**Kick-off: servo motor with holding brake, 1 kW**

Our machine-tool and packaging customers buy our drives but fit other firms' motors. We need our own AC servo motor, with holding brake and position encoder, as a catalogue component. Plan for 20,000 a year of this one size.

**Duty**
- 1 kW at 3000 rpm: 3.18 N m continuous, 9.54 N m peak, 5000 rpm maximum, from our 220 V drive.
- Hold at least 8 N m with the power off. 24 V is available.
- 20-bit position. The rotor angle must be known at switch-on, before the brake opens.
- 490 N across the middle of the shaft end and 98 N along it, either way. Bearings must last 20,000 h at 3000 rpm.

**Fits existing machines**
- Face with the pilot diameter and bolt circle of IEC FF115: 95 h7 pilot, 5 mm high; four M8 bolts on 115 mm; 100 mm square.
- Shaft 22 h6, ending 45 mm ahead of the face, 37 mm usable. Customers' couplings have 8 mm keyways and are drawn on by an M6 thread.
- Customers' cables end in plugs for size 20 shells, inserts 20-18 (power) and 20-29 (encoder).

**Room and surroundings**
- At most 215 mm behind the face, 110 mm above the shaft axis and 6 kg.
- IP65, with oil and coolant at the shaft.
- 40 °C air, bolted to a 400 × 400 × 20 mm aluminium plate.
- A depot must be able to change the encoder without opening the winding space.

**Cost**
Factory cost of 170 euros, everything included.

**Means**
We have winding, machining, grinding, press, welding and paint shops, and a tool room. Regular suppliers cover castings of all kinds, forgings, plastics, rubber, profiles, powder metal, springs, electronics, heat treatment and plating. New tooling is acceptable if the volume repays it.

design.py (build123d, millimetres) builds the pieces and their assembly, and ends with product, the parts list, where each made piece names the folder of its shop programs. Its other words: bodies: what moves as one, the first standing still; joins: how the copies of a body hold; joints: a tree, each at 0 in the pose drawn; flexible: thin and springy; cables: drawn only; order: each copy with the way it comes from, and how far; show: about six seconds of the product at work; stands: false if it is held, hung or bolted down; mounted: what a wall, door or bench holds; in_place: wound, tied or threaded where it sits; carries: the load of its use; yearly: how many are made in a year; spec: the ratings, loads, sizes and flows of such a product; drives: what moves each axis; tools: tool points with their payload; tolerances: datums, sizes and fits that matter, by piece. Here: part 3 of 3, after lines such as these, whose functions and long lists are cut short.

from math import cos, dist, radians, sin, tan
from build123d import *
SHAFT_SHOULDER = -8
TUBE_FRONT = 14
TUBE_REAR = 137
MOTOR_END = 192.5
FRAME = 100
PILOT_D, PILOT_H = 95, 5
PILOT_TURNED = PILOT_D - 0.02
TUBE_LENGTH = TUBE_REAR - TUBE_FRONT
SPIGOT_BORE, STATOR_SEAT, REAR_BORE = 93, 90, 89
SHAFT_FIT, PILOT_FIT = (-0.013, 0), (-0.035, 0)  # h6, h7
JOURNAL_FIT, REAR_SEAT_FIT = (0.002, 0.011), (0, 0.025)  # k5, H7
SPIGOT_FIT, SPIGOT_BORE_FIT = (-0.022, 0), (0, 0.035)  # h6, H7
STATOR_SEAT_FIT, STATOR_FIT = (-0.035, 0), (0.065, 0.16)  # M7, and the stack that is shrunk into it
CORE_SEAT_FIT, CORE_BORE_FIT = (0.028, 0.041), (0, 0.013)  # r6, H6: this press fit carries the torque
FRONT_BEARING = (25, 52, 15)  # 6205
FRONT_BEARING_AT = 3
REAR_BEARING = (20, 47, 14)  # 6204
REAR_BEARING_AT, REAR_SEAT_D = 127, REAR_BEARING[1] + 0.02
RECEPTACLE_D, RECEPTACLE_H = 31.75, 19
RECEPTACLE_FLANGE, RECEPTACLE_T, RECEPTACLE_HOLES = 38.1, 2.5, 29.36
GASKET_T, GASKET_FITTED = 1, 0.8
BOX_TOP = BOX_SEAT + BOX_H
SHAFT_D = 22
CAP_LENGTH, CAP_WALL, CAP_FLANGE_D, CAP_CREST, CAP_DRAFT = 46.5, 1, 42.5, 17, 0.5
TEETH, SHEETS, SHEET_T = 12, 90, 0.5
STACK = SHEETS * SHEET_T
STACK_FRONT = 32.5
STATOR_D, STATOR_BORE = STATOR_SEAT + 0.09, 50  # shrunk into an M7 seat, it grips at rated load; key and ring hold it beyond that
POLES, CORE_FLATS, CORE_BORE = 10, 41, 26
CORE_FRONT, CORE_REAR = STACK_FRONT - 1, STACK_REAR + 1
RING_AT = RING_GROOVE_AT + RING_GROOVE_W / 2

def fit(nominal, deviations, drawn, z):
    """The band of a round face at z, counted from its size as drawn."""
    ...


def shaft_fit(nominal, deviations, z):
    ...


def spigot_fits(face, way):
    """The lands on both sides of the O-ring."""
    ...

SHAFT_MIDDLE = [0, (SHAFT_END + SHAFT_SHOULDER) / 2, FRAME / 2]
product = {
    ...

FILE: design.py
    "tolerances": {
        "Shaft": {"features": [shaft_fit(SHAFT_D, SHAFT_FIT, SHAFT_MIDDLE[1]), shaft_fit(CORE_BORE, CORE_SEAT_FIT, (CORE_FRONT + CORE_REAR) / 2),
                               *[shaft_fit(bore, JOURNAL_FIT, z + width / 2) for (bore, _, width), z in ((FRONT_BEARING, FRONT_BEARING_AT), (REAR_BEARING, REAR_BEARING_AT))]]},
        "Rotor core": {"features": [fit(CORE_BORE, CORE_BORE_FIT, CORE_BORE, (CORE_REAR - CORE_FRONT) / 2)]},
        "Front shield": {"features": [fit(PILOT_D, PILOT_FIT, PILOT_TURNED, -PILOT_H / 2), *spigot_fits(TUBE_FRONT, 1)]},
        "Rear shield": {"features": [fit(REAR_BEARING[1], REAR_SEAT_FIT, REAR_SEAT_D, REAR_BEARING_AT + REAR_BEARING[2] / 2 - TUBE_REAR), *spigot_fits(0, -1)]},
        "Stator tube": {"features": [fit(STATOR_SEAT, STATOR_SEAT_FIT, STATOR_SEAT, STACK_FRONT + STACK / 2 - TUBE_FRONT),
                                     *[fit(SPIGOT_BORE, SPIGOT_BORE_FIT, SPIGOT_BORE, z) for z in (RING_AT, TUBE_LENGTH - RING_AT)]]},
        "Lamination": {"features": [fit(STATOR_SEAT, STATOR_FIT, STATOR_D, SHEET_T / 2)]},
    },
    "carries": [{"on": ["Shaft-1"], "newtons": 490}],
    "stands": False,
    "mounted": ["Front shield-1"],
    "spec": {
        "grams": 4700,
        "size": [FRAME, MOTOR_END - SHAFT_SHOULDER + CAP_LENGTH, FRAME / 2 + BOX_TOP + GASKET_FITTED + RECEPTACLE_T + RECEPTACLE_H],
        "mates": [["Front shield-1", "PCD 115"], ["Shaft-1", "M6"]],
        "volts": 220, "watts": 1000, "ip": 65,
        "loads": [{"on": "Shaft-1", "newtons": 490, "way": [0, 0, -1], "at": SHAFT_MIDDLE},
                  {"on": "Shaft-1", "newtons": 98, "way": [0, 1, 0], "at": SHAFT_MIDDLE},
                  {"joint": "shaft", "newton_metres": 9.54}],
    },
}
